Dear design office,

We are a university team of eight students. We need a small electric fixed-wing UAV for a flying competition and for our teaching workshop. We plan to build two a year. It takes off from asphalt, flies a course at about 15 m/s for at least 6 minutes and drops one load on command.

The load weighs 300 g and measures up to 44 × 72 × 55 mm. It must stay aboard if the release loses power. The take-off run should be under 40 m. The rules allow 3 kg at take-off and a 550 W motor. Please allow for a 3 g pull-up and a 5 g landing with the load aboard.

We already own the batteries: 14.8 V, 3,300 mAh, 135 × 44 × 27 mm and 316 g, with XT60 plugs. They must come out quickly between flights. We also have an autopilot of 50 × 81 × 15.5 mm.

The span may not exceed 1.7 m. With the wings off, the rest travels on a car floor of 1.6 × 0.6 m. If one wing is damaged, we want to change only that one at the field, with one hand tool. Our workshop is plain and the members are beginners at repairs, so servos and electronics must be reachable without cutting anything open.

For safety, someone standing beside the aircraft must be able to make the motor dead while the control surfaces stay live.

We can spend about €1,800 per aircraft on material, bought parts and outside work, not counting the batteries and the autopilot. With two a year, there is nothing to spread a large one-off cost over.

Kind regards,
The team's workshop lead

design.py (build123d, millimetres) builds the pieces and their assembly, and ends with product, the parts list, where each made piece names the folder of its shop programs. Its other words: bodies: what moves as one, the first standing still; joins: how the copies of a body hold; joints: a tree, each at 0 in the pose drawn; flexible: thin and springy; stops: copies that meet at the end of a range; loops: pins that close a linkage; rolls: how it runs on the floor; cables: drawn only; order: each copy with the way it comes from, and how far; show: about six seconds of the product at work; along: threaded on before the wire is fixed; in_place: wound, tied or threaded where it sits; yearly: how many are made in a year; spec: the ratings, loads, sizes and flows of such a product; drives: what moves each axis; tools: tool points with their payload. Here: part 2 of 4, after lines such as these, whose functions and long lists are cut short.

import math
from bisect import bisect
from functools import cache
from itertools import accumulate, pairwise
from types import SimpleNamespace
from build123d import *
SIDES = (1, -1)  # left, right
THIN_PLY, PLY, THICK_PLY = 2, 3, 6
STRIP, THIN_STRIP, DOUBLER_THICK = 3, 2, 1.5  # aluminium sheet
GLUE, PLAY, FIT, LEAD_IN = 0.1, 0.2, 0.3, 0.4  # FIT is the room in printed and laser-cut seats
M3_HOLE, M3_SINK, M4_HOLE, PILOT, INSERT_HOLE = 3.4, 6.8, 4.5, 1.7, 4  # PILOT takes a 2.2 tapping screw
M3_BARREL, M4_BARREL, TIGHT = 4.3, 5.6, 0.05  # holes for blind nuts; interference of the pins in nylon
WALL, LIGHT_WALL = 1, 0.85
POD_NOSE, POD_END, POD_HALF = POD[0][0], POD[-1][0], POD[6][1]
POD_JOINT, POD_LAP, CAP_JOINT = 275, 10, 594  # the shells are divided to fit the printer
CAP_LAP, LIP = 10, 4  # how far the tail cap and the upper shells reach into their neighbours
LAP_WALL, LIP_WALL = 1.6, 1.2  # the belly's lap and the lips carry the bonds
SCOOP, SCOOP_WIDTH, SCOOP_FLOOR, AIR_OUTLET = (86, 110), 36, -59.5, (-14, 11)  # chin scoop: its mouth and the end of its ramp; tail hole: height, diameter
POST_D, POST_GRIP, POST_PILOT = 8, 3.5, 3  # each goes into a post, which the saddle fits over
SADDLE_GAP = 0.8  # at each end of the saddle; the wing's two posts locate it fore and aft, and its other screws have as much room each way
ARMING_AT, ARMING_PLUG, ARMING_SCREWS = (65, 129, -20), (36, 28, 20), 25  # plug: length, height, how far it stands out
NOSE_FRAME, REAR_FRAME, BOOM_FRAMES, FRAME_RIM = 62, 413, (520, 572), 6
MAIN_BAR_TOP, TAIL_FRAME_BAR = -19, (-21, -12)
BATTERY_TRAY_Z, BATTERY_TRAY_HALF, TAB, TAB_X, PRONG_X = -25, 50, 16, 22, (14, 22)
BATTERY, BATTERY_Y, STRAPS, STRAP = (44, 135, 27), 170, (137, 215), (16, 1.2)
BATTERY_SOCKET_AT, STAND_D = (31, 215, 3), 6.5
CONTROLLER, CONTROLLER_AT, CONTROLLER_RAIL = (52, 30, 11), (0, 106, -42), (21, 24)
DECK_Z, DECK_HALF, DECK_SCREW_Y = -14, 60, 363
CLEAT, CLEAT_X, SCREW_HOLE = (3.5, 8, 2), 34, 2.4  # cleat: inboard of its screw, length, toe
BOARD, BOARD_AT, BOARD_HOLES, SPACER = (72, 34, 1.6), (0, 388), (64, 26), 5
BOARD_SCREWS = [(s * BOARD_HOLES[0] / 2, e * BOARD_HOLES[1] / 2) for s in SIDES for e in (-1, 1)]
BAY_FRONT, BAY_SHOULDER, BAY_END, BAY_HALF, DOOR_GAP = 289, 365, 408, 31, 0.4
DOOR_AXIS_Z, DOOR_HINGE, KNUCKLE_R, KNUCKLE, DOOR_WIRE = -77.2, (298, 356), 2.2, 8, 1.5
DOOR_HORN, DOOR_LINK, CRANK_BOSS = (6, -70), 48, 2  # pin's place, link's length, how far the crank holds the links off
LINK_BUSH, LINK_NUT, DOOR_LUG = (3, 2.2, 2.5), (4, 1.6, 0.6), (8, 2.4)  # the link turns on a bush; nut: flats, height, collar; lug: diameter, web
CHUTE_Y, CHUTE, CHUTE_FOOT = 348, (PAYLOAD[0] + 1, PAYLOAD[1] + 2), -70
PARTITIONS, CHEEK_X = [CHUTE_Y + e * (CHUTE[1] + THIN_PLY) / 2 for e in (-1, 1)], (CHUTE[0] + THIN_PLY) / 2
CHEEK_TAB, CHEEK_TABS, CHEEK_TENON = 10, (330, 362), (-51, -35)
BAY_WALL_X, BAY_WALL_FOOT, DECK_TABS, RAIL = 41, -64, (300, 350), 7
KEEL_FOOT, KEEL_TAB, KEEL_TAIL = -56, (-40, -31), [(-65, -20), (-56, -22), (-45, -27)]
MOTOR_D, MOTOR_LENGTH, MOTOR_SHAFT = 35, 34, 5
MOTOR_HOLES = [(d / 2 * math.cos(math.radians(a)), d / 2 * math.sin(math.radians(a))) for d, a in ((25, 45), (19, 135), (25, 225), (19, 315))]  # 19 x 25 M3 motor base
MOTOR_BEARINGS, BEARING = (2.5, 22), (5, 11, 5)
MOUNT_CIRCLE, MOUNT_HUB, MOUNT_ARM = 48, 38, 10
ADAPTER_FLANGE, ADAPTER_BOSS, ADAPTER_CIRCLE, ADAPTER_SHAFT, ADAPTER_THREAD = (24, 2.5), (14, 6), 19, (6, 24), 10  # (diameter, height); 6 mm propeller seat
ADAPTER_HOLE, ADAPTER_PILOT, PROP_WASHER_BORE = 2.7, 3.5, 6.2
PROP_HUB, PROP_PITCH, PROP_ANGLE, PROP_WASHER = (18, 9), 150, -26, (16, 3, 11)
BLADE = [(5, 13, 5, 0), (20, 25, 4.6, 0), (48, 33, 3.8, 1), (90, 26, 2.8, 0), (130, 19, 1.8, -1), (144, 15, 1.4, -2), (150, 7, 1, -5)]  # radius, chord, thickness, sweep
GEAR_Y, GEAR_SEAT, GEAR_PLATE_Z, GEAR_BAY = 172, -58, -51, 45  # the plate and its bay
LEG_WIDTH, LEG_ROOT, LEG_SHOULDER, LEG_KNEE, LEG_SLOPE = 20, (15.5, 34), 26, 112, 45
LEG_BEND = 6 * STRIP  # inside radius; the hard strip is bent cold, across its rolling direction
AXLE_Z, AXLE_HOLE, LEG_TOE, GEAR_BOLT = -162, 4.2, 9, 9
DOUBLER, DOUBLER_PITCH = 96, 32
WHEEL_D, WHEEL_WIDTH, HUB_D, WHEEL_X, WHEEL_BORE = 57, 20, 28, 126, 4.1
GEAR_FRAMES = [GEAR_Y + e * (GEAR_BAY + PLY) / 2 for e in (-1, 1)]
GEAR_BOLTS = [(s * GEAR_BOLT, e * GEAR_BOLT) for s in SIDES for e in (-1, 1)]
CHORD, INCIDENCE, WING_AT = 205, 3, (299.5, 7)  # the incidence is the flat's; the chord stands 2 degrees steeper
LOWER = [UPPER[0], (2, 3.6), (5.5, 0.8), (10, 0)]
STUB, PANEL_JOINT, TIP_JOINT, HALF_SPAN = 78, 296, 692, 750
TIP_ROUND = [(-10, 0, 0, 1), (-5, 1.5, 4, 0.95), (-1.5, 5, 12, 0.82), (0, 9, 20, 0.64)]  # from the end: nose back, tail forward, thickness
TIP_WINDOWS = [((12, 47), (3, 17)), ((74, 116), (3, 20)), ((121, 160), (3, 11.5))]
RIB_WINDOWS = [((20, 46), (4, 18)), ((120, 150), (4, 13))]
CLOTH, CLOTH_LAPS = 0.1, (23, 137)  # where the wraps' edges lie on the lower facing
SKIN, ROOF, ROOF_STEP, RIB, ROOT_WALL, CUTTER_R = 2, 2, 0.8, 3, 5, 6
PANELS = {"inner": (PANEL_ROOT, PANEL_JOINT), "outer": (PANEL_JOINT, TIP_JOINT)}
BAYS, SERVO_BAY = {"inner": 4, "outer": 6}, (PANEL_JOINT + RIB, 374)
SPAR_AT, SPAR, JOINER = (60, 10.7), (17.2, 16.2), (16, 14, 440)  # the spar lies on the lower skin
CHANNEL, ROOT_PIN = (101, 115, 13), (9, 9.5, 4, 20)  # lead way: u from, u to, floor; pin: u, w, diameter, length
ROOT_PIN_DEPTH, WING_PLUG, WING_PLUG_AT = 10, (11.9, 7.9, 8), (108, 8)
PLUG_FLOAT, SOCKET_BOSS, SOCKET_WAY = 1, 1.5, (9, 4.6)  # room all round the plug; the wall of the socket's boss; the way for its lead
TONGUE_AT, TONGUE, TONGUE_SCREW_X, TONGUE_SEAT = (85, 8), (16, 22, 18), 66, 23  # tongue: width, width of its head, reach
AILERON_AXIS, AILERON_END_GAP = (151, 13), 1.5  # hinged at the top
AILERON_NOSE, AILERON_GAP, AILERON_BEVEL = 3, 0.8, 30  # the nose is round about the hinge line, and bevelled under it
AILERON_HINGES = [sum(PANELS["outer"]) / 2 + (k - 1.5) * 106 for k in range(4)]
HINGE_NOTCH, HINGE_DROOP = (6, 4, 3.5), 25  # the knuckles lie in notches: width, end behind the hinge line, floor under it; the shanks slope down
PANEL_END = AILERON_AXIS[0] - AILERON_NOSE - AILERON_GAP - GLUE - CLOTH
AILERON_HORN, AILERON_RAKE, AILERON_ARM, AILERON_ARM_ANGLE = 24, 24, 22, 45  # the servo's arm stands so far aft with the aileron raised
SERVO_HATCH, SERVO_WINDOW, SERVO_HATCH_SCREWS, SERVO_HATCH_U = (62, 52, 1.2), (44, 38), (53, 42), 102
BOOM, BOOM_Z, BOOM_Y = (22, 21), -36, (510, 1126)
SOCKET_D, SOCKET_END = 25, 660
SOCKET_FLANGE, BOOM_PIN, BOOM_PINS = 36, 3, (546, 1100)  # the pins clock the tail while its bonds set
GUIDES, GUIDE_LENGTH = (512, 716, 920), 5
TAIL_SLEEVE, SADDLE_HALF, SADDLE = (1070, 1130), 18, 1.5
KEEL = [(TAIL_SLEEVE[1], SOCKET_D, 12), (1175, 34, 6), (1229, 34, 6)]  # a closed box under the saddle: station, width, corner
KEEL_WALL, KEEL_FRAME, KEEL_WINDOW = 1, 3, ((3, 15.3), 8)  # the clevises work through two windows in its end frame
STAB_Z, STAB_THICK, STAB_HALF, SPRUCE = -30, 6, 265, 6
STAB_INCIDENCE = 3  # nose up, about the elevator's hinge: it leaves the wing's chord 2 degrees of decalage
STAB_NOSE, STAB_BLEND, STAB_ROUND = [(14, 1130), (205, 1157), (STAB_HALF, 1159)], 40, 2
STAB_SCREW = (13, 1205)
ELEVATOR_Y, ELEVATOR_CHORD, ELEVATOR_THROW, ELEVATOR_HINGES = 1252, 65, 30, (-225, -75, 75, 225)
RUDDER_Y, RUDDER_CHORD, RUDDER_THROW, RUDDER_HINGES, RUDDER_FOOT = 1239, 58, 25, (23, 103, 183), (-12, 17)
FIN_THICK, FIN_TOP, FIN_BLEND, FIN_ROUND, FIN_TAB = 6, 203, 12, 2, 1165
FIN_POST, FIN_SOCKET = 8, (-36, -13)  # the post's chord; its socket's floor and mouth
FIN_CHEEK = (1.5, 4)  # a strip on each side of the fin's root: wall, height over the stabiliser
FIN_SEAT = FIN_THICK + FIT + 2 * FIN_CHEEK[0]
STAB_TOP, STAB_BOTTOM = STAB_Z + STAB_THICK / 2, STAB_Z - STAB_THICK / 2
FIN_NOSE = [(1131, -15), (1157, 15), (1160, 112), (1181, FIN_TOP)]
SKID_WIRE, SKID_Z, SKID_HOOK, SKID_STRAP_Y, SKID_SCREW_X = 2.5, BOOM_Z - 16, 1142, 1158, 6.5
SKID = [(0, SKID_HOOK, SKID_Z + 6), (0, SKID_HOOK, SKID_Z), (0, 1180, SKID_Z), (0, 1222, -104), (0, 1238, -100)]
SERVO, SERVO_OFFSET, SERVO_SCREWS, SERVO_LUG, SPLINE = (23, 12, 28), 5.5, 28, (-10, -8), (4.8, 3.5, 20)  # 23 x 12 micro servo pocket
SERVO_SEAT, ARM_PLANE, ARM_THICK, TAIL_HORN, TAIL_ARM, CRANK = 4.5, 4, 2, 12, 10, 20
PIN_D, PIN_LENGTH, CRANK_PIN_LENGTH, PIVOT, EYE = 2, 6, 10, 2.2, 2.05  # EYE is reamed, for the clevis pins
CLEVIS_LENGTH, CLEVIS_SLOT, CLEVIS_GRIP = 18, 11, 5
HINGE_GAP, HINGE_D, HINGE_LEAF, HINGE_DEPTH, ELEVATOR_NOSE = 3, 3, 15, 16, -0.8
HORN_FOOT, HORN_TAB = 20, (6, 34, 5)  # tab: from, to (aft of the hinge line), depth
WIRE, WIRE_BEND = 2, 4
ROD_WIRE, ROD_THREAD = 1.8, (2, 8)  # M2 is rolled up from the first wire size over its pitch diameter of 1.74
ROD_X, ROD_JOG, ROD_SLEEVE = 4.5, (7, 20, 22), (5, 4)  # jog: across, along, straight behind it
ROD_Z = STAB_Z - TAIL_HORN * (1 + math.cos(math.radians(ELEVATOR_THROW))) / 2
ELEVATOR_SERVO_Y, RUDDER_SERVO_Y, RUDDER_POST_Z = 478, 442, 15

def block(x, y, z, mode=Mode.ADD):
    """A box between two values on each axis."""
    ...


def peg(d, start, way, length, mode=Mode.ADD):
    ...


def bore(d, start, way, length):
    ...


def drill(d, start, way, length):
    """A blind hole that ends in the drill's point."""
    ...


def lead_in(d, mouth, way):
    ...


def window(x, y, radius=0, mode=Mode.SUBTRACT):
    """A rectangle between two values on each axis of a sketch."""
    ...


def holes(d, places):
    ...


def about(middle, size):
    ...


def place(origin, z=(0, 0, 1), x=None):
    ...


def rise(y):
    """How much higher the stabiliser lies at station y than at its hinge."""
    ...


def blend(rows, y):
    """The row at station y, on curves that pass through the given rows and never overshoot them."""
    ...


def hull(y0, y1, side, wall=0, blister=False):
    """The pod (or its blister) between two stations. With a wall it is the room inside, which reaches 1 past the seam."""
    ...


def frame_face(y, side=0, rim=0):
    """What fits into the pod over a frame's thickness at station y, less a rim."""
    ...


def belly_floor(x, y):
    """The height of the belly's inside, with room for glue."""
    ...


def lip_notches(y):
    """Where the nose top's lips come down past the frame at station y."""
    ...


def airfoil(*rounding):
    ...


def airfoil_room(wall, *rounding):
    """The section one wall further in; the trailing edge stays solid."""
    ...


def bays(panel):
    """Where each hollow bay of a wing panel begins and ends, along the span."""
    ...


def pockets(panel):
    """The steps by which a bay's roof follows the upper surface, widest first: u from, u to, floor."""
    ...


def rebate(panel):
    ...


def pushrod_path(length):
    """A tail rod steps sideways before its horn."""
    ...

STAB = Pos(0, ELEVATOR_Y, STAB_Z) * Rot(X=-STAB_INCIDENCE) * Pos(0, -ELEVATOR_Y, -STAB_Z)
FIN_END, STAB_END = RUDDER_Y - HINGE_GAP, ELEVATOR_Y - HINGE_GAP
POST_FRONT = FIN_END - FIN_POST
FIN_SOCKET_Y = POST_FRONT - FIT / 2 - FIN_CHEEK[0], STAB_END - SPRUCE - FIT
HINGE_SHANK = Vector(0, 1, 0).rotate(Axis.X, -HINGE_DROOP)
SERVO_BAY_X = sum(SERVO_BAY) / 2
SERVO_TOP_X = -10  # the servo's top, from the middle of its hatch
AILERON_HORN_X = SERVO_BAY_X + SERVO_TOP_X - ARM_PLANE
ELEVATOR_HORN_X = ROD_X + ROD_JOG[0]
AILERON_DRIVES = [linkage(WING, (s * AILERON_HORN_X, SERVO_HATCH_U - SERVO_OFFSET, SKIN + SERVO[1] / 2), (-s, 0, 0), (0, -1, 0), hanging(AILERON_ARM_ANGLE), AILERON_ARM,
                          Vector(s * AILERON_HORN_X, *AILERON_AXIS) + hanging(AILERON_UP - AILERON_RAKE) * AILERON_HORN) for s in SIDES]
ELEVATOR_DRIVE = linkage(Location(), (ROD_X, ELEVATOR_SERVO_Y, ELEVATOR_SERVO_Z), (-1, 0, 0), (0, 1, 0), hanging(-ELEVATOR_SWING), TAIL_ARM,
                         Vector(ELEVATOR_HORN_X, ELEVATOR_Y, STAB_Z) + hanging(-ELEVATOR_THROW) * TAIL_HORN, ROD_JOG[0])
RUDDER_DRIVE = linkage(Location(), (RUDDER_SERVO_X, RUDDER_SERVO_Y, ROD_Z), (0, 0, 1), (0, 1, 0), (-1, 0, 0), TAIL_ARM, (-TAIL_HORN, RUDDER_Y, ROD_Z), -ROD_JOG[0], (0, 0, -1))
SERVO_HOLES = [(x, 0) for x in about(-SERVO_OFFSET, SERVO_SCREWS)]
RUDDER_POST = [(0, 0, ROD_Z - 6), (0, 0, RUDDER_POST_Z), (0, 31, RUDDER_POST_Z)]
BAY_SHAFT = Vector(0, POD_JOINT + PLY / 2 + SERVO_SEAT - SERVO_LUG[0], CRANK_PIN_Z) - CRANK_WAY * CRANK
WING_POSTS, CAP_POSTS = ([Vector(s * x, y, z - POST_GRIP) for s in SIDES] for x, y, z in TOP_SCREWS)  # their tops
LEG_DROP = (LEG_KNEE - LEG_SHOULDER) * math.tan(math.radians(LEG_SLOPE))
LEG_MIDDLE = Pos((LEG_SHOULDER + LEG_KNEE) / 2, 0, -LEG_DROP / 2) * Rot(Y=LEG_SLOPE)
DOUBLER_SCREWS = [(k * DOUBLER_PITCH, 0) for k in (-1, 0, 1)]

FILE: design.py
def make_boom_socket():
    """The pod's tail cap, and the sleeve that the boom is bonded into."""
    front, lap = BOOM_Y[0] - 2, CAP_JOINT - CAP_LAP
    with BuildPart() as room:
        add([hull(lap, CAP_JOINT + 1, 0, WALL + 2 * PLAY), hull(CAP_JOINT, CAP_JOINT + 3, 0, WALL / 2)])
    with BuildPart() as spigot:  # inside the belly and the saddle, with the posts for the saddle's last screws
        add(room.part)
        add(hull(lap - 1, CAP_JOINT + 4, 0, 2 * WALL + 2 * PLAY), mode=Mode.SUBTRACT)
        for top in CAP_POSTS:
            block(about(top.X, POST_D - 2), (top.Y, CAP_JOINT + 3), (top.Z - 8, top.Z))
            bore(POST_D + 2.6 + 4 * SADDLE_GAP, top - (0, 0, POST_PILOT + FIT), (0, 0, 1), 15)
        add(room.part, mode=Mode.INTERSECT)
        for top in CAP_POSTS:
            peg(POST_D, top, (0, 0, -1), 8)
            bore(INSERT_HOLE, top, (0, 0, -1), 8)
    with BuildPart() as part:
        add(hull(CAP_JOINT, POD_END, 0))
        add(hull(CAP_JOINT - 1, POD_END - 1.5, 0, WALL), mode=Mode.SUBTRACT)
        add(spigot.part)
        bore(AIR_OUTLET[1], (0, CAP_JOINT, AIR_OUTLET[0]), (0, 1, 0), 20)
        peg(SOCKET_D, (0, front, BOOM_Z), (0, 1, 0), SOCKET_END - front)
        chamfer(part.edges().sort_by(Axis.Y)[0], LEAD_IN)
        peg(SOCKET_FLANGE, (0, BOOM_FRAMES[1] + PLY / 2 + GLUE, BOOM_Z), (0, 1, 0), 1.2)  # it stops on the last frame
        bore(BOOM[0] - 2, (0, front, BOOM_Z), (0, 1, 0), 2)
        bore(BOOM[0] + FIT, (0, BOOM_Y[0], BOOM_Z), (0, 1, 0), SOCKET_END - BOOM_Y[0])
        lead_in(BOOM[0] + FIT, (0, SOCKET_END, BOOM_Z), (0, -1, 0))
        bore(BOOM_PIN + GLUE, (0, BOOM_PINS[0], BOOM_Z - SOCKET_D), (0, 0, 1), 2 * SOCKET_D)
    return part.part


# Frames and trays
def make_nose_frame():
    bar = (BATTERY_TRAY_Z - THIN_PLY - 3, BATTERY_TRAY_Z + 4)
    with BuildPart() as part:
        with BuildSketch() as lightening:
            add(frame_face(NOSE_FRAME, rim=FRAME_RIM))
            window((-POD_HALF, POD_HALF), bar)
            fillet(lightening.vertices().filter_by(lambda v: v.Y < bar[1] + 1), 2)
        with BuildSketch() as frame:
            add(frame_face(NOSE_FRAME))
            add(lightening.sketch, mode=Mode.SUBTRACT)
            lip_notches(NOSE_FRAME)
            for s in SIDES:
                window(about(s * TAB_X, TAB + FIT), about(BATTERY_TRAY_Z - THIN_PLY / 2, THIN_PLY + FIT))
        extrude(frame.sketch, PLY)
    return part.part


def gear_frame(y):
    with BuildPart() as part:
        with BuildSketch():
            add(frame_face(y, -1))
            lip_notches(y)
            window(about(0, 2 * BATTERY_TRAY_HALF + FIT), (BATTERY_TRAY_Z - THIN_PLY, 0))
            window(about(0, 2 * TAB + FIT), about(GEAR_PLATE_Z + THICK_PLY / 2, THICK_PLY + FIT))
            with Locations((0, BATTERY_TRAY_Z - THIN_PLY - 8.5)):
                SlotOverall(62, 9, mode=Mode.SUBTRACT)
            if y > GEAR_Y:
                for s in SIDES:
                    window(about(s * BAY_WALL_X, PLY + FIT), (KEEL_TAB[0] - GLUE, KEEL_TAB[1] + GLUE))
        extrude(amount=PLY)
    return part.part


def make_front_gear_frame():
    return gear_frame(GEAR_FRAMES[0])


def make_rear_gear_frame():
    return gear_frame(GEAR_FRAMES[1])


def make_gear_plate():
    with BuildPart() as part:
        with BuildSketch():
            Rectangle(2 * LEG_SHOULDER, GEAR_BAY)
            Rectangle(2 * TAB, GEAR_BAY + 2 * PLY)
            holes(M4_BARREL, GEAR_BOLTS)
        extrude(amount=THICK_PLY)
    return part.part


def make_main_frame():
    """Before the bay. It carries the battery tray and the bay's servo."""
    lap, deck = LAP_WALL + PLAY, BATTERY_TRAY_Z - THIN_PLY
    with BuildPart() as part:
        with BuildSketch() as lightening:
            add(frame_face(POD_JOINT, rim=FRAME_RIM + lap))
            window((-POD_HALF, POD_HALF), (deck - 5, MAIN_BAR_TOP))
            window(about(0, 2 * BAY_WALL_X + PLY + 8), (-100, MAIN_BAR_TOP))
            fillet(lightening.vertices().filter_by(lambda v: v.Y < MAIN_BAR_TOP + 1), 2)
        with BuildSketch() as frame:
            add([frame_face(POD_JOINT, 1), frame_face(POD_JOINT, -1, lap)])
            add(lightening.sketch, mode=Mode.SUBTRACT)
            for s in SIDES:
                window(about(s * BAY_WALL_X, PLY + FIT), (KEEL_FOOT - FIT / 2, deck + FIT / 2))
                window(about(s * TAB_X, TAB + FIT), about(BATTERY_TRAY_Z - THIN_PLY / 2, THIN_PLY + FIT))
            window(about(BAY_SHAFT.X + SERVO_OFFSET, SERVO_SCREWS + 3), about(BAY_SHAFT.Z, SERVO[1] + 2 * PLAY))
            holes(20, [(-24, BAY_SHAFT.Z)])
            window(about(0, 50), (-70, -62), 3)
        extrude(frame.sketch, PLY)
    return part.part


def tail_frame(y, keel):
    """A frame behind the bay, threaded on the keels. Those for the boom close all round its socket."""
    socket = y in BOOM_FRAMES
    with BuildPart() as part:
        with BuildSketch() as lightening:
            add(frame_face(y, -1, FRAME_RIM))
            window((-POD_HALF, POD_HALF), (TAIL_FRAME_BAR[0], 0))
            for s in SIDES:
                window(about(s * BAY_WALL_X, PLY + 8), (-100, 0))
            if socket:
                window(about(0, 2 * BAY_WALL_X), (BOOM_Z - SOCKET_FLANGE / 2, 0))
            fillet(lightening.vertices(), 2)
        with BuildSketch() as frame:
            add(frame_face(y))
            window((-POD_HALF, POD_HALF), (TAIL_FRAME_BAR[1], 100))
            add(lightening.sketch, mode=Mode.SUBTRACT)
            for s in SIDES:
                window(about(s * BAY_WALL_X, PLY + FIT), (keel[0] - FIT / 2, keel[1] + FIT / 2))
            if socket:
                holes(SOCKET_D + FIT, [(0, BOOM_Z)])
                holes(16, [(s * (SOCKET_D + 2 * BAY_WALL_X) / 4, BOOM_Z) for s in SIDES])
        extrude(frame.sketch, PLY)
    return part.part


def make_rear_frame():
    return tail_frame(REAR_FRAME, KEEL_TAIL[0])


def make_front_boom_frame():
    return tail_frame(BOOM_FRAMES[0], KEEL_TAIL[1])


def make_rear_boom_frame():
    return tail_frame(BOOM_FRAMES[1], KEEL_TAIL[2])


def make_battery_tray():
    """Its front tabs run on as prongs, which tie the firewall to the frames."""
    front, back = NOSE_FRAME + PLY / 2, POD_JOINT - PLY / 2
    (x, y, _), hole_end = BATTERY_SOCKET_AT, CONTROLLER_AT[1] + CONTROLLER[1] / 2 + 1
    with BuildPart() as part:
        with BuildSketch():
            window(about(0, 2 * BATTERY_TRAY_HALF), (front, back), 4, Mode.ADD)
            for s in SIDES:
                window(about(s * TAB_X, TAB), (front - PLY, back + PLY), mode=Mode.ADD)
                Polygon(*[(s * px, py) for px, py in ((PRONG_X[0], front - PLY), (PRONG_X[0], PLY), (PRONG_X[1], PLY), (PRONG_X[1], 2 * PLY), (PRONG_X[1] + 2, 2 * PLY),
                                                      (TAB_X + TAB / 2, front - PLY))[::s]], align=None)
                for strap_y in STRAPS:
                    window(about(s * (BATTERY[0] + STRAP[1]) / 2, 3), about(strap_y, STRAP[0] + 2))
                window((s * 23, s * 43), (STRAPS[1] + 22, back - 6), 5)
                window((s * 28, s * 43), (hole_end + 4, GEAR_FRAMES[0] - 6), 5)  # leads down to the speed controller
                window((s * 23, s * 29), about(GEAR_Y, 12), 2)  # leads to the regulator
                window((s * 31, s * 44), (front + 6, hole_end - CONTROLLER[1] - 8), 5)
            window((-43, -28), (GEAR_FRAMES[1] + 5, STRAPS[1] + 17), 5)
            holes(STAND_D + FIT, [(x, end) for end in about(y, ARMING_SCREWS)])
            window((-43, 43), about(CONTROLLER_AT[1], CONTROLLER[1] + 2), 4)  # the cooling air rises here, and the speed controller lifts out
            for span in ((front + 6, hole_end - CONTROLLER[1] - 8), (GEAR_FRAMES[0] + 6, STRAPS[1] - 12), (STRAPS[1] + 16, back - 6)):
                window((-16, 16), span, 6)
        extrude(amount=THIN_PLY)
    return part.part


def make_bay_wall():
    """One keel from the gear to the boom's last frame; each frame stops on a shoulder. Beside the bay its foot is bonded to the belly."""
    front, back, top = POD_JOINT + PLY / 2, REAR_FRAME - PLY / 2, DECK_Z - THIN_PLY
    nose, deck = GEAR_FRAMES[1] + PLY / 2, BATTERY_TRAY_Z - THIN_PLY
    (tail, neck, tenon), (first, last) = KEEL_TAIL, (y - PLY / 2 for y in BOOM_FRAMES)
    with BuildPart() as part:
        with BuildSketch():
            Polygon((nose, deck), (nose, KEEL_TAB[0] - 1), (front - 20, KEEL_FOOT), (front, KEEL_FOOT), (front, deck), align=None)
            window((nose - PLY, nose), KEEL_TAB, mode=Mode.ADD)
            holes(11, [(front - 50, deck - 10.5)])
            holes(15, [(front - 33, deck - 12.5), (front - 14, deck - 14)])
            Polygon((front, top), (front, BAY_WALL_FOOT), *[(y, belly_floor(BAY_WALL_X + PLY / 2, y)) for y in (BAY_FRONT + 1, back)], (back, top), align=None)
            window((back, first), tail, mode=Mode.ADD)
            Polygon((first, neck[1]), (first, neck[0]), (first + PLY, neck[0]), (last, tenon[0] - 3), (last, neck[1]), align=None)
            window((last, last + PLY), tenon, mode=Mode.ADD)
            for y in DECK_TABS:
                window(about(y, TAB), (top, DECK_Z), mode=Mode.ADD)
            for (start, end, count), height in (((front + 3, back, 4), (BAY_WALL_FOOT + 2, top - RAIL)), ((back + PLY, first, 3), (tail[0] + RAIL, tail[1] - RAIL - 1))):
                for k in range(count):
                    window(about(start + (end - start) * (k + 0.5) / count, (end - start) / count - 6), height, 4)
            holes(14, [(y, BOOM_Z - 1) for y in about((first + PLY + last) / 2, 22)])
        extrude(amount=PLY)
    return part.part


def make_bay_partition():
    """Two of them and two cheeks make a chute under the deck, which keeps the payload over the opening and off the links."""
    top = DECK_Z - THIN_PLY
    with BuildPart() as part:
        with BuildSketch():
            window(about(0, 2 * CHEEK_X + 9), (CHUTE_FOOT, top), mode=Mode.ADD)
            for s in SIDES:
                window((s * 2.5, s * (CHEEK_X - 5)), (CHUTE_FOOT + 5, top - 5), 4)
                window(about(s * CHEEK_X, THIN_PLY + FIT), (CHEEK_TENON[0] - FIT / 2, CHEEK_TENON[1] + FIT / 2))
        extrude(amount=THIN_PLY)
    return part.part


def make_bay_cheek():
    """The payload slides down its upright bars."""
    top, pitch = DECK_Z - THIN_PLY, (CHUTE[1] - 4) / 3
    with BuildPart() as part:
        with BuildSketch():
            window(about(CHUTE_Y, CHUTE[1]), (CHUTE_FOOT, top), mode=Mode.ADD)
            window(about(CHUTE_Y, CHUTE[1] + 2 * THIN_PLY), CHEEK_TENON, mode=Mode.ADD)
            for y in CHEEK_TABS:
                window(about(y, CHEEK_TAB), (top, DECK_Z), mode=Mode.ADD)
            for k in (-1, 0, 1):
                window(about(CHUTE_Y + k * pitch, pitch - 5), (CHUTE_FOOT + 5, top - 5), 4)
        extrude(amount=THIN_PLY)
    return part.part


def make_deck():
    """It sits on the walls' tabs, and lifts out with the chute after two screws; that frees the bay's servo."""
    front, back = POD_JOINT + PLY / 2 + PLAY, REAR_FRAME - PLY / 2 - PLAY
    with BuildPart() as part:
        with BuildSketch():
            window(about(0, 2 * DECK_HALF), (front, 364), 4, Mode.ADD)
            window(about(0, 2 * BAY_WALL_X + 8), (front, back), 4, Mode.ADD)
            for s in SIDES:
                for y in DECK_TABS:
                    window(about(s * BAY_WALL_X, PLY + FIT), about(y, TAB + FIT))
                for y in CHEEK_TABS:
                    window(about(s * CHEEK_X, THIN_PLY + FIT), about(y, CHEEK_TAB + FIT))
            holes(M3_HOLE, [(BOARD_AT[0] + x, BOARD_AT[1] + y) for x, y in BOARD_SCREWS])
            holes(SCREW_HOLE, [(s * CLEAT_X, DECK_SCREW_Y) for s in SIDES])
            window((-17, 17), (288, 354), 6)
            window((-19, 19), about(BOARD_AT[1] - 3, 40), 6)
        extrude(amount=THIN_PLY)
    return part.part


def make_servo_board():
    with BuildPart() as part:
        with BuildSketch():
            RectangleRounded(*BOARD[:2], 2)
            holes(3.2, BOARD_SCREWS)
        extrude(amount=BOARD[2])
    return part.part


# Motor mount and propeller seat
def make_cross_mount():
    with BuildPart() as part:
        with BuildSketch():
            Circle(MOUNT_HUB / 2)
            for angle in (0, 90):
                SlotCenterToCenter(MOUNT_CIRCLE, MOUNT_ARM, angle)
            holes(6, [(0, 0)])
            with PolarLocations(MOUNT_CIRCLE / 2, 4):
                Circle(M3_HOLE / 2, mode=Mode.SUBTRACT)
        extrude(amount=STRIP)
        with Locations(*[place((x, y, 0), (0, 0, -1)) for x, y in MOTOR_HOLES]):
            CounterSinkHole(M3_HOLE / 2, M3_SINK / 2, counter_sink_angle=90)
    return part.part


def make_prop_adapter():
    with BuildPart() as part:
        for d, height in (ADAPTER_FLANGE, ADAPTER_BOSS, ADAPTER_SHAFT):
            peg(d, (0, 0, 0), (0, 0, 1), height)
        chamfer(part.edges().sort_by(Axis.Z)[-1], 0.6)
        bore(MOTOR_SHAFT, (0, 0, 0), (0, 0, 1), ADAPTER_PILOT)  # pilot on the motor's shaft
        with PolarLocations(ADAPTER_CIRCLE / 2, 4):
            Hole(ADAPTER_HOLE / 2)
    return part.part


def make_prop_washer():
    d, height, top = PROP_WASHER
    with BuildPart() as part:
        with BuildSketch(Plane.XZ):
            Polygon((PROP_WASHER_BORE / 2, 0), (d / 2, 0), (d / 2, 1), (top / 2, height), (PROP_WASHER_BORE / 2, height), align=None)
        revolve(axis=Axis.Z)
    return part.part


# Landing gear
def make_leg():
    toe = AXLE_Z - GEAR_SEAT - LEG_TOE
    with BuildPart() as part:
        with BuildSketch(Plane.XZ):
            with BuildLine():
                inner = STRIP * math.tan(math.radians(LEG_SLOPE / 2))
                FilletPolyline((1, 0), (LEG_SHOULDER, 0), (LEG_KNEE, -LEG_DROP), (LEG_KNEE, toe), radius=LEG_BEND + STRIP)
                FilletPolyline((1, -STRIP), (LEG_SHOULDER - inner, -STRIP), (LEG_KNEE - STRIP, -LEG_DROP - inner), (LEG_KNEE - STRIP, toe), radius=LEG_BEND)
                Line((1, 0), (1, -STRIP))
                Line((LEG_KNEE, toe), (LEG_KNEE - STRIP, toe))
            make_face()
        extrude(amount=LEG_WIDTH / 2, both=True)
        fillet(part.edges().filter_by(Axis.X).group_by(Axis.Z)[0], 4)
        with BuildSketch():
            window((1, LEG_ROOT[0]), about(0, LEG_ROOT[1]), 2, Mode.ADD)
        extrude(amount=-STRIP)
        for y in (-GEAR_BOLT, GEAR_BOLT):
            bore(M4_HOLE, (GEAR_BOLT, y, 0), (0, 0, -1), STRIP)
        bore(AXLE_HOLE, (LEG_KNEE, 0, toe + LEG_TOE), (-1, 0, 0), STRIP)
        with Locations(*[LEG_MIDDLE * Pos(*p) for p in DOUBLER_SCREWS]):
            Hole(M3_HOLE / 2, STRIP)
    return part.part


def make_doubler():
    with BuildPart() as part:
        with BuildSketch():
            RectangleRounded(DOUBLER, LEG_WIDTH, 2)
            holes(M3_HOLE, DOUBLER_SCREWS)
        extrude(amount=DOUBLER_THICK)
    return part.part


def make_gear_cover():
    with BuildPart() as part:
        with BuildSketch(Plane.XY.offset(-2)):
            RectangleRounded(2 * LEG_ROOT[0] + 9, LEG_ROOT[1] + 6, 4)
            holes(M4_HOLE, GEAR_BOLTS)
        extrude(amount=2 + STRIP - PLAY)
        block(about(0, 2 * LEG_ROOT[0] + 0.6), about(0, LEG_ROOT[1] + 0.6), (0, STRIP), Mode.SUBTRACT)
        block(about(0, 2 * LEG_SHOULDER), about(0, LEG_WIDTH + 0.6), (0, STRIP), Mode.SUBTRACT)
        for s in SIDES:  # room for the legs' bends
            block((s * LEG_ROOT[0], s * LEG_SHOULDER), about(0, LEG_WIDTH + 0.6), (-2 * PLAY, 0), Mode.SUBTRACT)
    return part.part


# Wing
def wing_section(panel):
    """The outer panel ends before its aileron."""
    with BuildSketch() as section:
        add(airfoil())
        if panel == "outer":
            window((PANEL_END, CHORD + 1), (-1, 30))
    return section.sketch


def wing_panel(panel):
    """A foam core, hollowed from below between its ribs and rebated for the lower skin."""
    root, tip = PANELS[panel]
    with BuildPart() as part:
        with BuildSketch(Plane.YZ.offset(root)):
            add(wing_section(panel))
            window(rebate(panel), (-1, SKIN))
            window(about(SPAR_AT[0], SPAR[0] + GLUE), (0, SPAR_AT[1]))
            holes(SPAR[0] + GLUE, [SPAR_AT])
            window(CHANNEL[:2], (0, CHANNEL[2]))
        extrude(amount=tip - root)
        for u0, u1, floor in pockets(panel):
            with BuildSketch():
                for bay in bays(panel):
                    window(bay, (u0, u1), CUTTER_R, Mode.ADD)
            extrude(amount=floor, mode=Mode.SUBTRACT)
        if panel == "outer":
            for x in AILERON_HINGES:
                bore(HINGE_D + GLUE, (x, *AILERON_AXIS), (0, -1, 0), HINGE_LEAF)
        else:
            block((root, root + ROOT_WALL + 1), about(TONGUE_AT[0], TONGUE[1] + PLAY), (0, TONGUE_AT[1] + STRIP), Mode.SUBTRACT)
            drill(ROOT_PIN[2] + GLUE, (root, *ROOT_PIN[:2]), (1, 0, 0), ROOT_PIN_DEPTH)
    return part.part


def grown_section(panel, gap):
    """A panel's section, a gap further out all round, in the arcs that the cloth is rolled to."""
    def arcs(edge):
        count = math.ceil(2 * math.sqrt(edge.length))
        points = [edge @ ((1 - math.cos(k * math.pi / (2 * count))) / 2) for k in range(2 * count + 1)]
        return [Edge.make_three_point_arc(*points[2 * k:2 * k + 3]) for k in range(count)]

    edges = wing_section(panel).wire().offset_2d(gap).edges()
    return Face(Wire([arc for edge in edges for arc in (arcs(edge) if edge.geom_type == GeomType.OFFSET else [edge])]))


def wrap(panel, length):
    """Carbon cloth, wound round a panel on its film of epoxy. Both edges lap the lower facing, which closes the torsion box."""
    with BuildPart() as part:
        with BuildSketch():
            add(grown_section(panel, GLUE + CLOTH))
            add(grown_section(panel, GLUE), mode=Mode.SUBTRACT)
            window(CLOTH_LAPS, (-1, 0))
        extrude(amount=length)
        if panel == "outer":
            for x in AILERON_HINGES:
                bore(HINGE_D + FIT, (*AILERON_AXIS, x - PANEL_JOINT), (-1, 0, 0), AILERON_AXIS[0] - PANEL_END)
    return part.part


def make_inner_wrap():
    """It covers the root rib too."""
    return wrap("inner", PANEL_JOINT - STUB)


def make_outer_wrap():
    return wrap("outer", TIP_JOINT - PANEL_JOINT)


def mirrored(piece):
    with BuildPart() as part:
        mirror(piece, Plane.YZ)
    return part.part


@cache
def make_left_inner_panel():
    return wing_panel("inner")


def make_right_inner_panel():
    return mirrored(make_left_inner_panel())


@cache
def make_left_outer_panel():
    return wing_panel("outer")


def make_right_outer_panel():
    return mirrored(make_left_outer_panel())


def hatch_opening():
    window(about(SERVO_BAY_X, SERVO_HATCH[0] + 2 * FIT), about(SERVO_HATCH_U, SERVO_HATCH[1] + 2 * FIT), 3 + FIT)


def make_lower_skin():
    with BuildPart() as part:
        with BuildSketch():
            for panel, span in PANELS.items():
                front, back = rebate(panel)
                window(span, (front + GLUE, back - GLUE), mode=Mode.ADD)
            hatch_opening()
        extrude(amount=SKIN)
    return part.part


def make_lower_facing():
    """Carbon cloth under the lower skin, in one piece from the root rib to the tip."""
    with BuildPart() as part:
        with BuildSketch():
            window((STUB, TIP_JOINT), (LOWER[-1][0], PANEL_END), mode=Mode.ADD)
            hatch_opening()
        extrude(amount=CLOTH)
    return part.part


@cache
def make_left_tip():
    with BuildPart() as part:
        extrude(Plane.YZ.offset(TIP_JOINT) * airfoil(), HALF_SPAN + TIP_ROUND[0][0] - TIP_JOINT, dir=(1, 0, 0))
        add(Solid.make_loft([Plane.YZ.offset(HALF_SPAN + x) * airfoil(*rounding).outer_wire() for x, *rounding in TIP_ROUND]))
        rooms = [(TIP_JOINT + LIGHT_WALL, TIP_ROUND[0]), *((HALF_SPAN + row[0] - LIGHT_WALL, row) for row in TIP_ROUND)]
        add(Solid.make_loft([Plane.YZ.offset(x) * airfoil_room(LIGHT_WALL, *row[1:]).outer_wire() for x, row in rooms], ruled=True), mode=Mode.SUBTRACT)
        # A spigot enters the spar, and the powder leaves through it and three windows
        peg(SPAR[1] - FIT, (TIP_JOINT, *SPAR_AT), (-1, 0, 0), 12)
        chamfer(part.edges().sort_by(Axis.X)[0], LEAD_IN)
        bore(SPAR[1] - 2.7, (TIP_JOINT + LIGHT_WALL, *SPAR_AT), (-1, 0, 0), 14)
        with BuildSketch(Plane.YZ.offset(TIP_JOINT)):
            for u, w in TIP_WINDOWS:
                window(u, w, 4, Mode.ADD)
        extrude(amount=LIGHT_WALL, mode=Mode.SUBTRACT)
    return part.part


def make_right_tip():
    return mirrored(make_left_tip())


@cache
def make_left_aileron():
    """About its hinge line. Its round nose keeps the gap narrow at every angle, and the bevel under it lets it go down."""
    (u, w), (notch, notch_end, notch_floor) = AILERON_AXIS, HINGE_NOTCH
    chin = Vector(-AILERON_NOSE, 0).rotate(Axis.Z, AILERON_BEVEL)
    foot = chin + Vector(0, -2 * w).rotate(Axis.Z, AILERON_BEVEL)
    with BuildPart() as part:
        with BuildSketch(Plane.YZ.offset(PANEL_JOINT + AILERON_END_GAP)):
            Circle(AILERON_NOSE)
            Polygon((0, 0), chin, foot, (CHORD, foot.Y), (CHORD, w), (0, w), align=None)
            with Locations((-u, -w)):
                add(airfoil(), mode=Mode.INTERSECT)
        extrude(amount=TIP_JOINT - PANEL_JOINT - 2 * AILERON_END_GAP)
        with BuildSketch(Plane.XY.offset(-notch_floor)), Locations(*[(x, notch_end - notch) for x in AILERON_HINGES]):
            SlotOverall(2 * notch, notch, 90)
        extrude(amount=w, mode=Mode.SUBTRACT)
        for x in AILERON_HINGES:
            drill(HINGE_D + GLUE, (x, 0, 0), HINGE_SHANK, HINGE_DEPTH)
        with BuildSketch(Plane.XY.offset(-w)), Locations((AILERON_HORN_X, sum(HORN_TAB[:2]) / 2)):
            SlotCenterToCenter(HORN_TAB[1] - HORN_TAB[0], THIN_STRIP + GLUE, 90)
        extrude(amount=HORN_TAB[2], mode=Mode.SUBTRACT)
    return part.part


def make_right_aileron():
    return mirrored(make_left_aileron())

def horn(underside, radius, rake):
    """About the hinge line; its tab is bonded into the surface's underside."""
    eye = Vector(0, -radius).rotate(Axis.Z, -rake)
    start, end, depth = HORN_TAB
    with BuildPart() as part:
        with BuildSketch():
            Polygon((start, depth - underside), (start, -underside), eye + Vector(-1, 2.8), eye + Vector(1, -2.8), (HORN_FOOT, -underside - 2), (HORN_FOOT, -underside),
                    (end, -underside), (end, depth - underside), align=None)
            with Locations(eye):
                Circle(3.2)
                Circle(EYE / 2, mode=Mode.SUBTRACT)
        extrude(amount=THIN_STRIP)
    return part.part


def make_aileron_horn():
    return horn(AILERON_AXIS[1], AILERON_HORN, AILERON_RAKE)


def make_elevator_horn():
    return horn(STAB_THICK / 2, TAIL_HORN, -STAB_INCIDENCE)


def make_root_rib():
    with BuildPart() as part:
        with BuildSketch():
            add(airfoil())
            holes(SPAR[0] + FIT, [SPAR_AT])
            holes(ROOT_PIN[2] + PLAY, [ROOT_PIN[:2]])
            window(about(TONGUE_AT[0], TONGUE[0] + FIT), about(TONGUE_AT[1] + STRIP / 2, STRIP + FIT))
            window(*(about(middle, size + 2 * PLUG_FLOAT) for middle, size in zip(WING_PLUG_AT, WING_PLUG)), 2)
            for span, height in RIB_WINDOWS:
                window(span, height, 3)
        extrude(amount=PLY)
    return part.part


def make_joiner_stop():
    """Bonded into each spar, it keeps the joiner central"""
    with BuildPart() as part:
        with BuildSketch():
            Circle((SPAR[1] - FIT) / 2)
        extrude(amount=PLY)
    return part.part


def make_wing_tongue():
    """From the wing's root face; its head lies behind the root rib."""
    with BuildPart() as part:
        with BuildSketch():
            window((-TONGUE[2], PLY + ROOT_WALL), about(0, TONGUE[0]), 2, Mode.ADD)
            window((PLY, PLY + ROOT_WALL), about(0, TONGUE[1]), mode=Mode.ADD)
            holes(3, [(TONGUE_SCREW_X - STUB, 0)])  # M3
        extrude(amount=STRIP)
    return part.part


def make_servo_frame():
    start, end = SERVO_BAY
    with BuildPart() as part:
        with BuildSketch():
            RectangleRounded(end - start - PLAY, SERVO_HATCH[1] + 10, CUTTER_R)
            RectangleRounded(SERVO_WINDOW[0], SERVO_HATCH[1] - 6, 2, mode=Mode.SUBTRACT)
            RectangleRounded(SERVO_HATCH[0] - 6, SERVO_WINDOW[1] - 6, 2, mode=Mode.SUBTRACT)
        extrude(amount=SERVO_HATCH[2])
        with GridLocations(*SERVO_HATCH_SCREWS, 2, 2):
            Cylinder(3, 6, align=(Align.CENTER, Align.CENTER, Align.MIN))
            Hole(PILOT / 2)
    return part.part


def make_servo_hatch():
    """The servo lies on it between two posts. Turned round, it serves the other wing."""
    lug = SERVO_TOP_X - SERVO_LUG[0]
    with BuildPart() as part:
        with BuildSketch():
            RectangleRounded(*SERVO_HATCH[:2], 3)
            window(about(SERVO_TOP_X - ARM_PLANE, ARM_THICK + 2), about(0, SERVO_WINDOW[1] + 2), 1)
            with GridLocations(*SERVO_HATCH_SCREWS, 2, 2):
                Circle(SCREW_HOLE / 2, mode=Mode.SUBTRACT)
        extrude(amount=-SERVO_HATCH[2])
        for e in (-1, 1):
            block((lug, lug + 6), (e * (SERVO[0] / 2 + PLAY), e * (SERVO_SCREWS / 2 + 3.5)), (0, SERVO[1] - 1))
            bore(PILOT, (lug, e * SERVO_SCREWS / 2, SERVO[1] / 2), (1, 0, 0), 6)
    return part.part


# Tail
def keel_box(wall):
    """The keel under the stabiliser's saddle, or with a wall the room inside it."""
    with BuildPart() as box:
        for y, width, corner in KEEL:
            with BuildSketch(Plane.XZ.offset(-y)), Locations((0, BOOM_Z)):
                RectangleRounded(width - 2 * wall, SOCKET_D - 2 * wall, corner - wall)
        loft(ruled=True)
        if wall:
            split(bisect_by=Plane.XZ.offset(KEEL_FRAME - KEEL[-1][0]))
    return box.part


def make_tail_mount():
    """A sleeve on the boom's end, a saddle for the stabiliser and its spar, a socket for the fin's post, and a closed keel that takes their twist to the boom."""
    (front, back), (_, knee, end) = TAIL_SLEEVE, (row[0] for row in KEEL)
    (floor, mouth), (cheek, cheek_height) = FIN_SOCKET, FIN_CHEEK
    with BuildPart() as saddle:  # in the stabiliser's axes
        with BuildSketch(Plane.XY.offset(STAB_BOTTOM - SADDLE)):
            Polygon(*[(s * x, y) for s in SIDES for x, y in ((SOCKET_D / 2 - 1, back - 1), (SADDLE_HALF, knee - 5), (SADDLE_HALF, STAB_END - 0.5))[::s]], align=None)
        extrude(amount=SADDLE)
        for s in SIDES:
            peg(5.5, (s * STAB_SCREW[0], STAB_SCREW[1], STAB_BOTTOM), (0, 0, 1), STAB_THICK)
            bore(PILOT, (s * STAB_SCREW[0], STAB_SCREW[1], STAB_TOP), (0, 0, -1), STAB_THICK + SADDLE)
            # The fin's root is bonded between two cheeks
            block((s * (FIN_SEAT / 2 - cheek), s * FIN_SEAT / 2), (FIN_TAB + 2, FIN_SOCKET_Y[0] + 1), (STAB_BOTTOM, STAB_TOP + cheek_height))
    with BuildPart() as part:
        add(keel_box(0))
        block(about(0, 2 * SKID_SCREW_X + 7), (SKID_HOOK - 5, knee - 5), (SKID_Z - SKID_WIRE / 2 + FIT, BOOM_Z - 4))
        add(keel_box(KEEL_WALL), mode=Mode.SUBTRACT)
        block(about(0, 1.5), (back, knee), (BOOM_Z - SOCKET_D / 2 + KEEL_WALL / 2, BOOM_Z + SOCKET_D / 2))  # web between the rods
        split(bisect_by=Plane(STAB).offset(STAB_BOTTOM - 1), keep=Keep.BOTTOM)
        with BuildSketch(Plane.XZ.offset(-end)):
            for s in SIDES:
                window([s * x for x in KEEL_WINDOW[0]], about(ROD_Z, KEEL_WINDOW[1]), 1, Mode.ADD)
        extrude(amount=KEEL_FRAME, mode=Mode.SUBTRACT)
        peg(SOCKET_D, (0, front, BOOM_Z), (0, 1, 0), back - front)
        chamfer(part.edges().sort_by(Axis.Y)[0], 0.3)
        add(STAB * saddle.part)
        # The post's socket stands on the keel's end frame, and runs on round the rudder's wire to the stabiliser's spar
        block(about(0, FIN_SEAT), FIN_SOCKET_Y, (ROD_Z + 3 + FIT, mouth))
        with BuildSketch(Plane.XY.offset(mouth)):
            window(about(0, FIN_THICK + FIT), (POST_FRONT - FIT / 2, FIN_END + FIT / 2), mode=Mode.ADD)
        extrude(amount=floor - mouth, mode=Mode.SUBTRACT)
        chamfer(part.faces().sort_by(Axis.Z)[-1].inner_wires()[0].edges(), LEAD_IN)
        bore(WIRE + 2 * PLAY, (0, RUDDER_Y, mouth), (0, 0, -1), mouth - ROD_Z)
        bore(BOOM[0] + FIT, (0, front, BOOM_Z), (0, 1, 0), BOOM_Y[1] - front)
        lead_in(BOOM[0] + FIT, (0, front, BOOM_Z), (0, 1, 0))
        bore(BOOM_PIN + GLUE, (0, BOOM_PINS[1], BOOM_Z - SOCKET_D), (0, 0, 1), 2 * SOCKET_D)
        # The skid lies in a groove, and its hook stands in a boss
        groove = about(0, SKID_WIRE + FIT)
        block(about(0, SKID_WIRE + 2.5), about(SKID_HOOK, SKID_WIRE + 4), (SKID_Z + 2, SKID[0][2] + 1.5))
        block(groove, (SKID_HOOK, knee), (SKID_Z - 2, SKID_Z + SKID_WIRE / 2), Mode.SUBTRACT)
        block(groove, (SKID_HOOK, SKID_HOOK + WIRE_BEND), (SKID_Z - 2, SKID_Z + WIRE_BEND - 0.6), Mode.SUBTRACT)
        block(groove, about(SKID_HOOK, SKID_WIRE + FIT), (SKID_Z - 2, SKID[0][2] + 0.5), Mode.SUBTRACT)
        for s in SIDES:
            bore(ROD_SLEEVE[0] + FIT, (s * ROD_X, BOOM_Y[1], ROD_Z), (0, 1, 0), back - BOOM_Y[1])
            bore(PILOT, (s * SKID_SCREW_X, SKID_STRAP_Y, SKID_Z - 1), (0, 0, 1), 6)
    return part.part


def stabiliser_nose():
    """The leading edge, from tip to tip."""
    return [(s * x, y) for s in (-1, 1) for x, y in STAB_NOSE[::s]]


def stabiliser_plan():
    back = STAB_END - SPRUCE
    with BuildSketch() as plan:
        with BuildLine():
            FilletPolyline(stabiliser_nose(), radius=STAB_BLEND)
            Polyline(stabiliser_nose()[-1], (STAB_HALF, back), (-STAB_HALF, back), stabiliser_nose()[0])
        make_face()
        window(about(0, FIN_THICK + GLUE), (FIN_TAB - FIT - GLUE, back))  # the fin's tab passes here, with its cheeks and the post's socket
        window(about(0, FIN_SEAT + FIT), (FIN_TAB + 1, back))
        holes(5.7, [(s * STAB_SCREW[0], STAB_SCREW[1]) for s in SIDES])
    return plan.sketch


def make_stabiliser():
    with BuildPart() as part:
        extrude(stabiliser_plan(), STAB_THICK, dir=(0, 0, 1))
        fillet(part.edges().filter_by(Plane.XY).filter_by(lambda edge: edge.center().Y < STAB_NOSE[-1][1]), STAB_ROUND)
        for x in ELEVATOR_HINGES:
            drill(HINGE_D + GLUE, (x, STAB_END - SPRUCE, STAB_THICK / 2), (0, -1, 0), HINGE_DEPTH - HINGE_GAP - SPRUCE)
    return part.part


def hinge_spar(span, chord, thickness, hinges):
    with BuildPart() as part:
        block(span, (-chord, 0), about(0, thickness))
        for x in hinges:
            bore(HINGE_D + GLUE, (x, 0, 0), (0, -1, 0), chord)
    return part.part


def make_stabiliser_spar():
    return hinge_spar((-STAB_HALF, STAB_HALF), SPRUCE, STAB_THICK, ELEVATOR_HINGES)


def make_fin_post():
    """Its foot is bonded into the tail mount's socket."""
    return hinge_spar((FIN_SOCKET[0], FIN_TOP), FIN_POST, FIN_THICK, RUDDER_HINGES)


def make_elevator():
    with BuildPart() as part:
        with BuildSketch():
            window((-STAB_HALF, STAB_HALF), (ELEVATOR_NOSE, ELEVATOR_CHORD), 2, Mode.ADD)
            window(about(ELEVATOR_HORN_X, THIN_STRIP + GLUE), (-HINGE_GAP, HORN_TAB[1] + GLUE))
            for x in ELEVATOR_HINGES:
                window(about(x, 2 * HINGE_D), about(0, 2 * HINGE_GAP))
        extrude(amount=STAB_THICK)
        for x in ELEVATOR_HINGES:
            drill(HINGE_D + GLUE, (x, 0, STAB_THICK / 2), (0, 1, 0), HINGE_DEPTH)
    return part.part


def fin_plan():
    """Its heel is notched over the post's socket."""
    heel, step = FIN_SOCKET_Y[0] - PLAY, FIN_SOCKET[1] + PLAY
    with BuildSketch() as plan:
        with BuildLine():
            FilletPolyline(FIN_NOSE, radius=FIN_BLEND)
            foot = [(y, z + rise(y)) for y, z in ((heel, STAB_BOTTOM), (FIN_TAB, STAB_BOTTOM), (FIN_TAB, STAB_TOP), (FIN_NOSE[0][0], STAB_TOP))]
            Polyline(FIN_NOSE[-1], (POST_FRONT, FIN_TOP), (POST_FRONT, step), (heel, step), *foot, FIN_NOSE[0])
        make_face()
    return plan.sketch


def make_fin():
    with BuildPart() as part:
        extrude(fin_plan(), FIN_THICK, dir=(0, 0, 1))
        fillet(part.edges().filter_by(Plane.XY).filter_by(lambda edge: edge.center().X < FIN_NOSE[-1][0] and edge.center().Y > FIN_NOSE[0][1]), FIN_ROUND)
        for z in RUDDER_HINGES:
            drill(HINGE_D + GLUE, (POST_FRONT, z, FIN_THICK / 2), (-1, 0, 0), HINGE_DEPTH - HINGE_GAP - FIN_POST)
    return part.part


def make_rudder():
    with BuildPart() as part:
        with BuildSketch():
            Polygon((HINGE_GAP, RUDDER_FOOT[0]), (RUDDER_CHORD, RUDDER_FOOT[1]), (RUDDER_CHORD, FIN_TOP), (HINGE_GAP, FIN_TOP), align=None)
        extrude(amount=FIN_THICK)
        for z in RUDDER_HINGES:
            drill(HINGE_D + GLUE, (0, z, FIN_THICK / 2), (1, 0, 0), HINGE_DEPTH)
        drill(WIRE + GLUE, (0, RUDDER_POST_Z, FIN_THICK / 2), (1, 0, 0), RUDDER_POST[-1][1] + 1)
    return part.part


def make_skid_strap():
    with BuildPart() as part:
        with BuildSketch():
            SlotCenterToCenter(2 * SKID_SCREW_X, 8)
            holes(SCREW_HOLE, [(s * SKID_SCREW_X, 0) for s in SIDES])
        extrude(amount=THIN_STRIP)
    return part.part


def make_door_link():
    with BuildPart() as part:
        with BuildSketch():
            with Locations((DOOR_LINK / 2, 0)):
                SlotCenterToCenter(DOOR_LINK, 6.5)
            holes(PIVOT, [(0, 0)])
            holes(LINK_BUSH[0] + GLUE, [(DOOR_LINK, 0)])
        extrude(amount=THIN_STRIP)
    return part.part


# Wire pieces
def bent_wire(points, radius=WIRE_BEND, d=WIRE):
    with BuildPart() as part:
        with BuildLine() as path:
            FilletPolyline(points, radius=radius)
        with BuildSketch(Plane(points[0], z_dir=Vector(points[1]) - points[0])):
            Circle(d / 2)
        sweep(path=path.line)
    return part.part


def make_skid():
    return bent_wire(SKID, d=SKID_WIRE)


def make_rudder_post():
    return bent_wire(RUDDER_POST, WIRE_BEND - 1)


def pushrod(points):
    """Its rolled threads stand proud of the wire."""
    with BuildPart() as part:
        if len(points) > 2:
            add(bent_wire(points, d=ROD_WIRE))
        else:
            peg(ROD_WIRE, points[0], (1, 0, 0), points[1][0])
        for end, way in ((points[0], 1), (points[-1], -1)):
            peg(ROD_THREAD[0], end, (way, 0, 0), ROD_THREAD[1])
    return part.part


def make_elevator_rod():
    return pushrod(pushrod_path(ELEVATOR_DRIVE.length))


def make_rudder_rod():
    return pushrod(pushrod_path(RUDDER_DRIVE.length))


def make_aileron_rod():
    return pushrod([(0, 0, 0), (AILERON_DRIVES[0].length, 0, 0)])


def make_door_wire():
    with BuildPart() as part:
        peg(DOOR_WIRE, (0, 0, 0), (0, 0, 1), DOOR_HINGE[1] - DOOR_HINGE[0] + 2 * KNUCKLE)
    return part.part


def tube(d, bore_d, length):
    with BuildPart() as part:
        with BuildSketch():
            Circle(d / 2)
            Circle(bore_d / 2, mode=Mode.SUBTRACT)
        extrude(amount=length)
    return part.part


def make_sleeve_guide():
    """Three are bonded on the sleeves and slide into the boom with them; they keep the rods from buckling"""
    with BuildPart() as part:
        peg(BOOM[1] - FIT, (0, 0, 0), (0, 0, 1), GUIDE_LENGTH)
        chamfer(part.edges().filter_by(GeomType.CIRCLE), LEAD_IN)
        bore(11, (0, 3.5, 0), (0, 0, 1), GUIDE_LENGTH)
        for s in SIDES:
            bore(ROD_SLEEVE[0] + FIT, (s * ROD_X, ROD_Z - BOOM_Z, 0), (0, 0, 1), GUIDE_LENGTH)
    return part.part


def make_rod_sleeve():
    return tube(*ROD_SLEEVE, TAIL_SLEEVE[1] - BOOM_Y[0] + 3)


# Bought parts
def make_boom():
    with BuildPart() as part:
        add(tube(*BOOM, BOOM_Y[1] - BOOM_Y[0]))
        for y in BOOM_PINS:
            bore(BOOM_PIN + GLUE, (-BOOM[0], 0, y - BOOM_Y[0]), (1, 0, 0), 2 * BOOM[0])
    return part.part


def carbon_pin(d, length):
    with BuildPart() as part:
        peg(d, (0, 0, 0), (0, 0, 1), length)
        chamfer(part.edges().filter_by(GeomType.CIRCLE), d / 8)
    return part.part


def make_motor_base():
    _, outer, width = BEARING
    with BuildPart() as part:
        peg(MOTOR_D, (0, 0, 0), (0, 0, 1), 6)
        chamfer(part.edges().sort_by(Axis.Z)[0], 1)
        peg(14, (0, 0, 0), (0, 0, 1), MOTOR_BEARINGS[1] + width)
        bore(outer - 1.5, (0, 0, 0), (0, 0, 1), MOTOR_LENGTH)
        bore(outer - 0.01, (0, 0, 0), (0, 0, 1), MOTOR_BEARINGS[0] + width)
        bore(outer - 0.01, (0, 0, MOTOR_BEARINGS[1]), (0, 0, 1), width)
        with Locations(*MOTOR_HOLES):
            Hole(3 / 2, 6)
    return part.part


def make_motor_stator():
    """Twelve wound teeth."""
    with BuildPart() as part:
        with BuildSketch(Plane.XY.offset(10)):
            Circle(14)
            Circle(13, mode=Mode.SUBTRACT)
            with PolarLocations(13.5, 12, 15):
                Rectangle(3, 1.5, mode=Mode.SUBTRACT)
            Circle(8.5)
            Circle(7, mode=Mode.SUBTRACT)
        extrude(amount=16)
        with BuildSketch(Plane.XY.offset(8)), PolarLocations(10.7, 12):
            RectangleRounded(5, 4, 1)
        extrude(amount=20)
    return part.part


def make_motor_bell():
    """The can with its fourteen magnets, the vented front plate and the shaft."""
    with BuildPart() as part:
        peg(MOTOR_D, (0, 0, 7), (0, 0, 1), MOTOR_LENGTH - 7)
        chamfer(part.edges().sort_by(Axis.Z)[-1], 3)
        bore(MOTOR_D - 2.4, (0, 0, 7), (0, 0, 1), MOTOR_LENGTH - 11.5)
        with BuildSketch(Plane.XY.offset(10)), PolarLocations(15.4, 14):
            Rectangle(2, 5)
        extrude(amount=16)
        peg(MOTOR_SHAFT, (0, 0, 0.5), (0, 0, 1), MOTOR_LENGTH + 2.5)
        peg(6.8, (0, 0, MOTOR_BEARINGS[1] + BEARING[2]), (0, 0, 1), 3)
        add(Pos(0, 0, MOTOR_BEARINGS[0] - 0.75) * tube(6, 4, 0.75), mode=Mode.SUBTRACT)
        with Locations((0, 0, MOTOR_LENGTH)):
            with PolarLocations(ADAPTER_CIRCLE / 2, 4):
                Hole(2.5 / 2, 4.5)
            with PolarLocations(12.5, 4, 45):
                Hole(3, 4.5)
    return part.part


def make_clip():
    with BuildPart() as part:
        add(tube(9, 4, 0.7))
        block((0, 5), about(0, 3.3), (0, 0.7), Mode.SUBTRACT)
    return part.part


def make_propeller():
    sections = []
    for k in range(15):
        radius = BLADE[0][0] + (BLADE[-1][0] - BLADE[0][0]) * math.sin(k * math.pi / 30) / math.sin(14 * math.pi / 30)
        chord, thickness, sweep_back = blend(BLADE, radius)
        twist = min(math.degrees(math.atan(PROP_PITCH / (2 * math.pi * radius))), 28)
        points = [Vector(chord / 2 * math.cos(t), thickness / 2 * math.sin(t) * (1 + 0.4 * math.cos(t)) + thickness / 3 * (math.sin(t) ** 2 - 0.5))
                  for t in (k * math.pi / 6 for k in range(12))]
        section = Wire([Edge.make_spline(points, periodic=True, parameters=list(range(13)))])
        sections.append(Plane.YZ.offset(radius) * Pos(sweep_back, PROP_HUB[1] / 2) * Rot(Z=twist) * section)
    with BuildPart() as part:
        peg(PROP_HUB[0], (0, 0, 0), (0, 0, 1), PROP_HUB[1])
        with PolarLocations(0, 2):
            add(Solid.make_loft(sections))
        bore(PROP_HUB[0], (0, 0, PROP_HUB[1]), (0, 0, 1), 5)
        bore(PROP_HUB[0], (0, 0, 0), (0, 0, -1), 5)
        Hole((ADAPTER_SHAFT[0] + GLUE) / 2)
    return part.part


def make_tyre():
    with BuildPart() as part:
        with BuildSketch(Plane.XZ) as section:
            window((HUB_D / 2, WHEEL_D / 2), about(0, WHEEL_WIDTH), mode=Mode.ADD)
            inner, outer = section.vertices().group_by(Axis.X)
            fillet(outer, 8.5)
            fillet(inner, 2)
        revolve(axis=Axis.Z)
    return part.part


def make_wheel_hub():
    with BuildPart() as part:
        with BuildSketch(Plane.XZ):
            window((WHEEL_BORE / 2, 4.5), about(0, WHEEL_WIDTH - 1), mode=Mode.ADD)
            window((4, HUB_D / 2), about(0, 8), mode=Mode.ADD)
            window((HUB_D / 2 - 2, HUB_D / 2), about(0, WHEEL_WIDTH - 3), mode=Mode.ADD)
        revolve(axis=Axis.Z)
        with PolarLocations(8.2, 5):
            Hole(2)
    return part.part


def spline_face():
    d, _, teeth = SPLINE
    return Face(Wire.make_polygon([Vector(d / 2 - 0.25 * (k % 2), 0).rotate(Axis.Z, 180 * k / teeth) for k in range(2 * teeth)]))


def make_servo():
    """About its output shaft, from the top of the gear case. The plain and the coreless servo have the same outside."""
    length, width, height = SERVO
    with BuildPart() as part:
        with BuildSketch(Plane.XY.offset(-height)):
            window(about(-SERVO_OFFSET, length), about(0, width), 1, Mode.ADD)
        extrude(amount=height - 4)
        with BuildSketch(Plane.XY.offset(SERVO_LUG[0])):
            window(about(-SERVO_OFFSET, SERVO_SCREWS + 4.5), about(0, width), 1, Mode.ADD)
            holes(2.4, SERVO_HOLES)
        extrude(amount=SERVO_LUG[1] - SERVO_LUG[0])
        peg(width - 0.4, (0, 0, -4), (0, 0, 1), 4)
        peg(5.5, (-6, 0, -4), (0, 0, 1), 4)
        bore(SPLINE[0] + GLUE, (0, 0, 0), (0, 0, -1), 6)
    return part.part


def make_servo_shaft():
    with BuildPart() as part:
        peg(SPLINE[0], (0, 0, 0.5), (0, 0, -1), 6.4)
        extrude(Pos(0, 0, 0.5) * spline_face(), SPLINE[1] - 0.5)
        bore(2, (0, 0, SPLINE[1]), (0, 0, -1), 5)
    return part.part


def servo_arm(radius, crank=False):
    top = ARM_PLANE + ARM_THICK / 2
    with BuildPart() as part:
        with BuildSketch(Plane.XY.offset(top)):
            Polygon((0, -3.2), (radius, -2.4), (radius, 2.4), (0, 3.2), align=None)
            with Locations((radius, 0)):
                Circle(2.5)
        extrude(amount=-ARM_THICK)
        if crank:
            peg(5, (radius, 0, 0.6), (0, 0, 1), top + CRANK_BOSS - 0.6)
        bore(PIN_D - TIGHT if crank else EYE, (radius, 0, 0), (0, 0, 1), top + CRANK_BOSS)
        peg(7, (0, 0, top), (0, 0, -1), top - 0.6)
        extrude(spline_face(), SPLINE[1], mode=Mode.SUBTRACT)
        Hole(2.2 / 2)
    return part.part


def make_tiller():
    with BuildPart() as part:
        with BuildSketch(), Locations((TAIL_HORN / 2, 0)):
            SlotCenterToCenter(TAIL_HORN, 5)
        extrude(amount=ARM_THICK / 2, both=True)
        peg(9, (0, 0, -3), (0, 0, 1), 6)
        bore(WIRE + 0.05, (0, 0, -3), (0, 0, 1), 6)
        bore(EYE, (TAIL_HORN, 0, -3), (0, 0, 1), 6)
        bore(3, (0, 0, 0), (0, -1, 0), 5)
    return part.part


def make_clevis():
    with BuildPart() as part:
        with BuildSketch():
            Circle(2.5)
            window((0, CLEVIS_SLOT + 2), (-2.5, 2.5), mode=Mode.ADD)
        extrude(amount=PIN_LENGTH / 2, both=True)
        peg(4.6, (CLEVIS_SLOT, 0, 0), (1, 0, 0), CLEVIS_LENGTH - CLEVIS_SLOT)
        block((-3, CLEVIS_SLOT), (-3, 3), about(0, ARM_THICK + 2 * PLAY), Mode.SUBTRACT)
        bore(ROD_THREAD[0], (CLEVIS_SLOT, 0, 0), (1, 0, 0), CLEVIS_LENGTH)
        Hole((PIN_D - TIGHT) / 2)
    return part.part
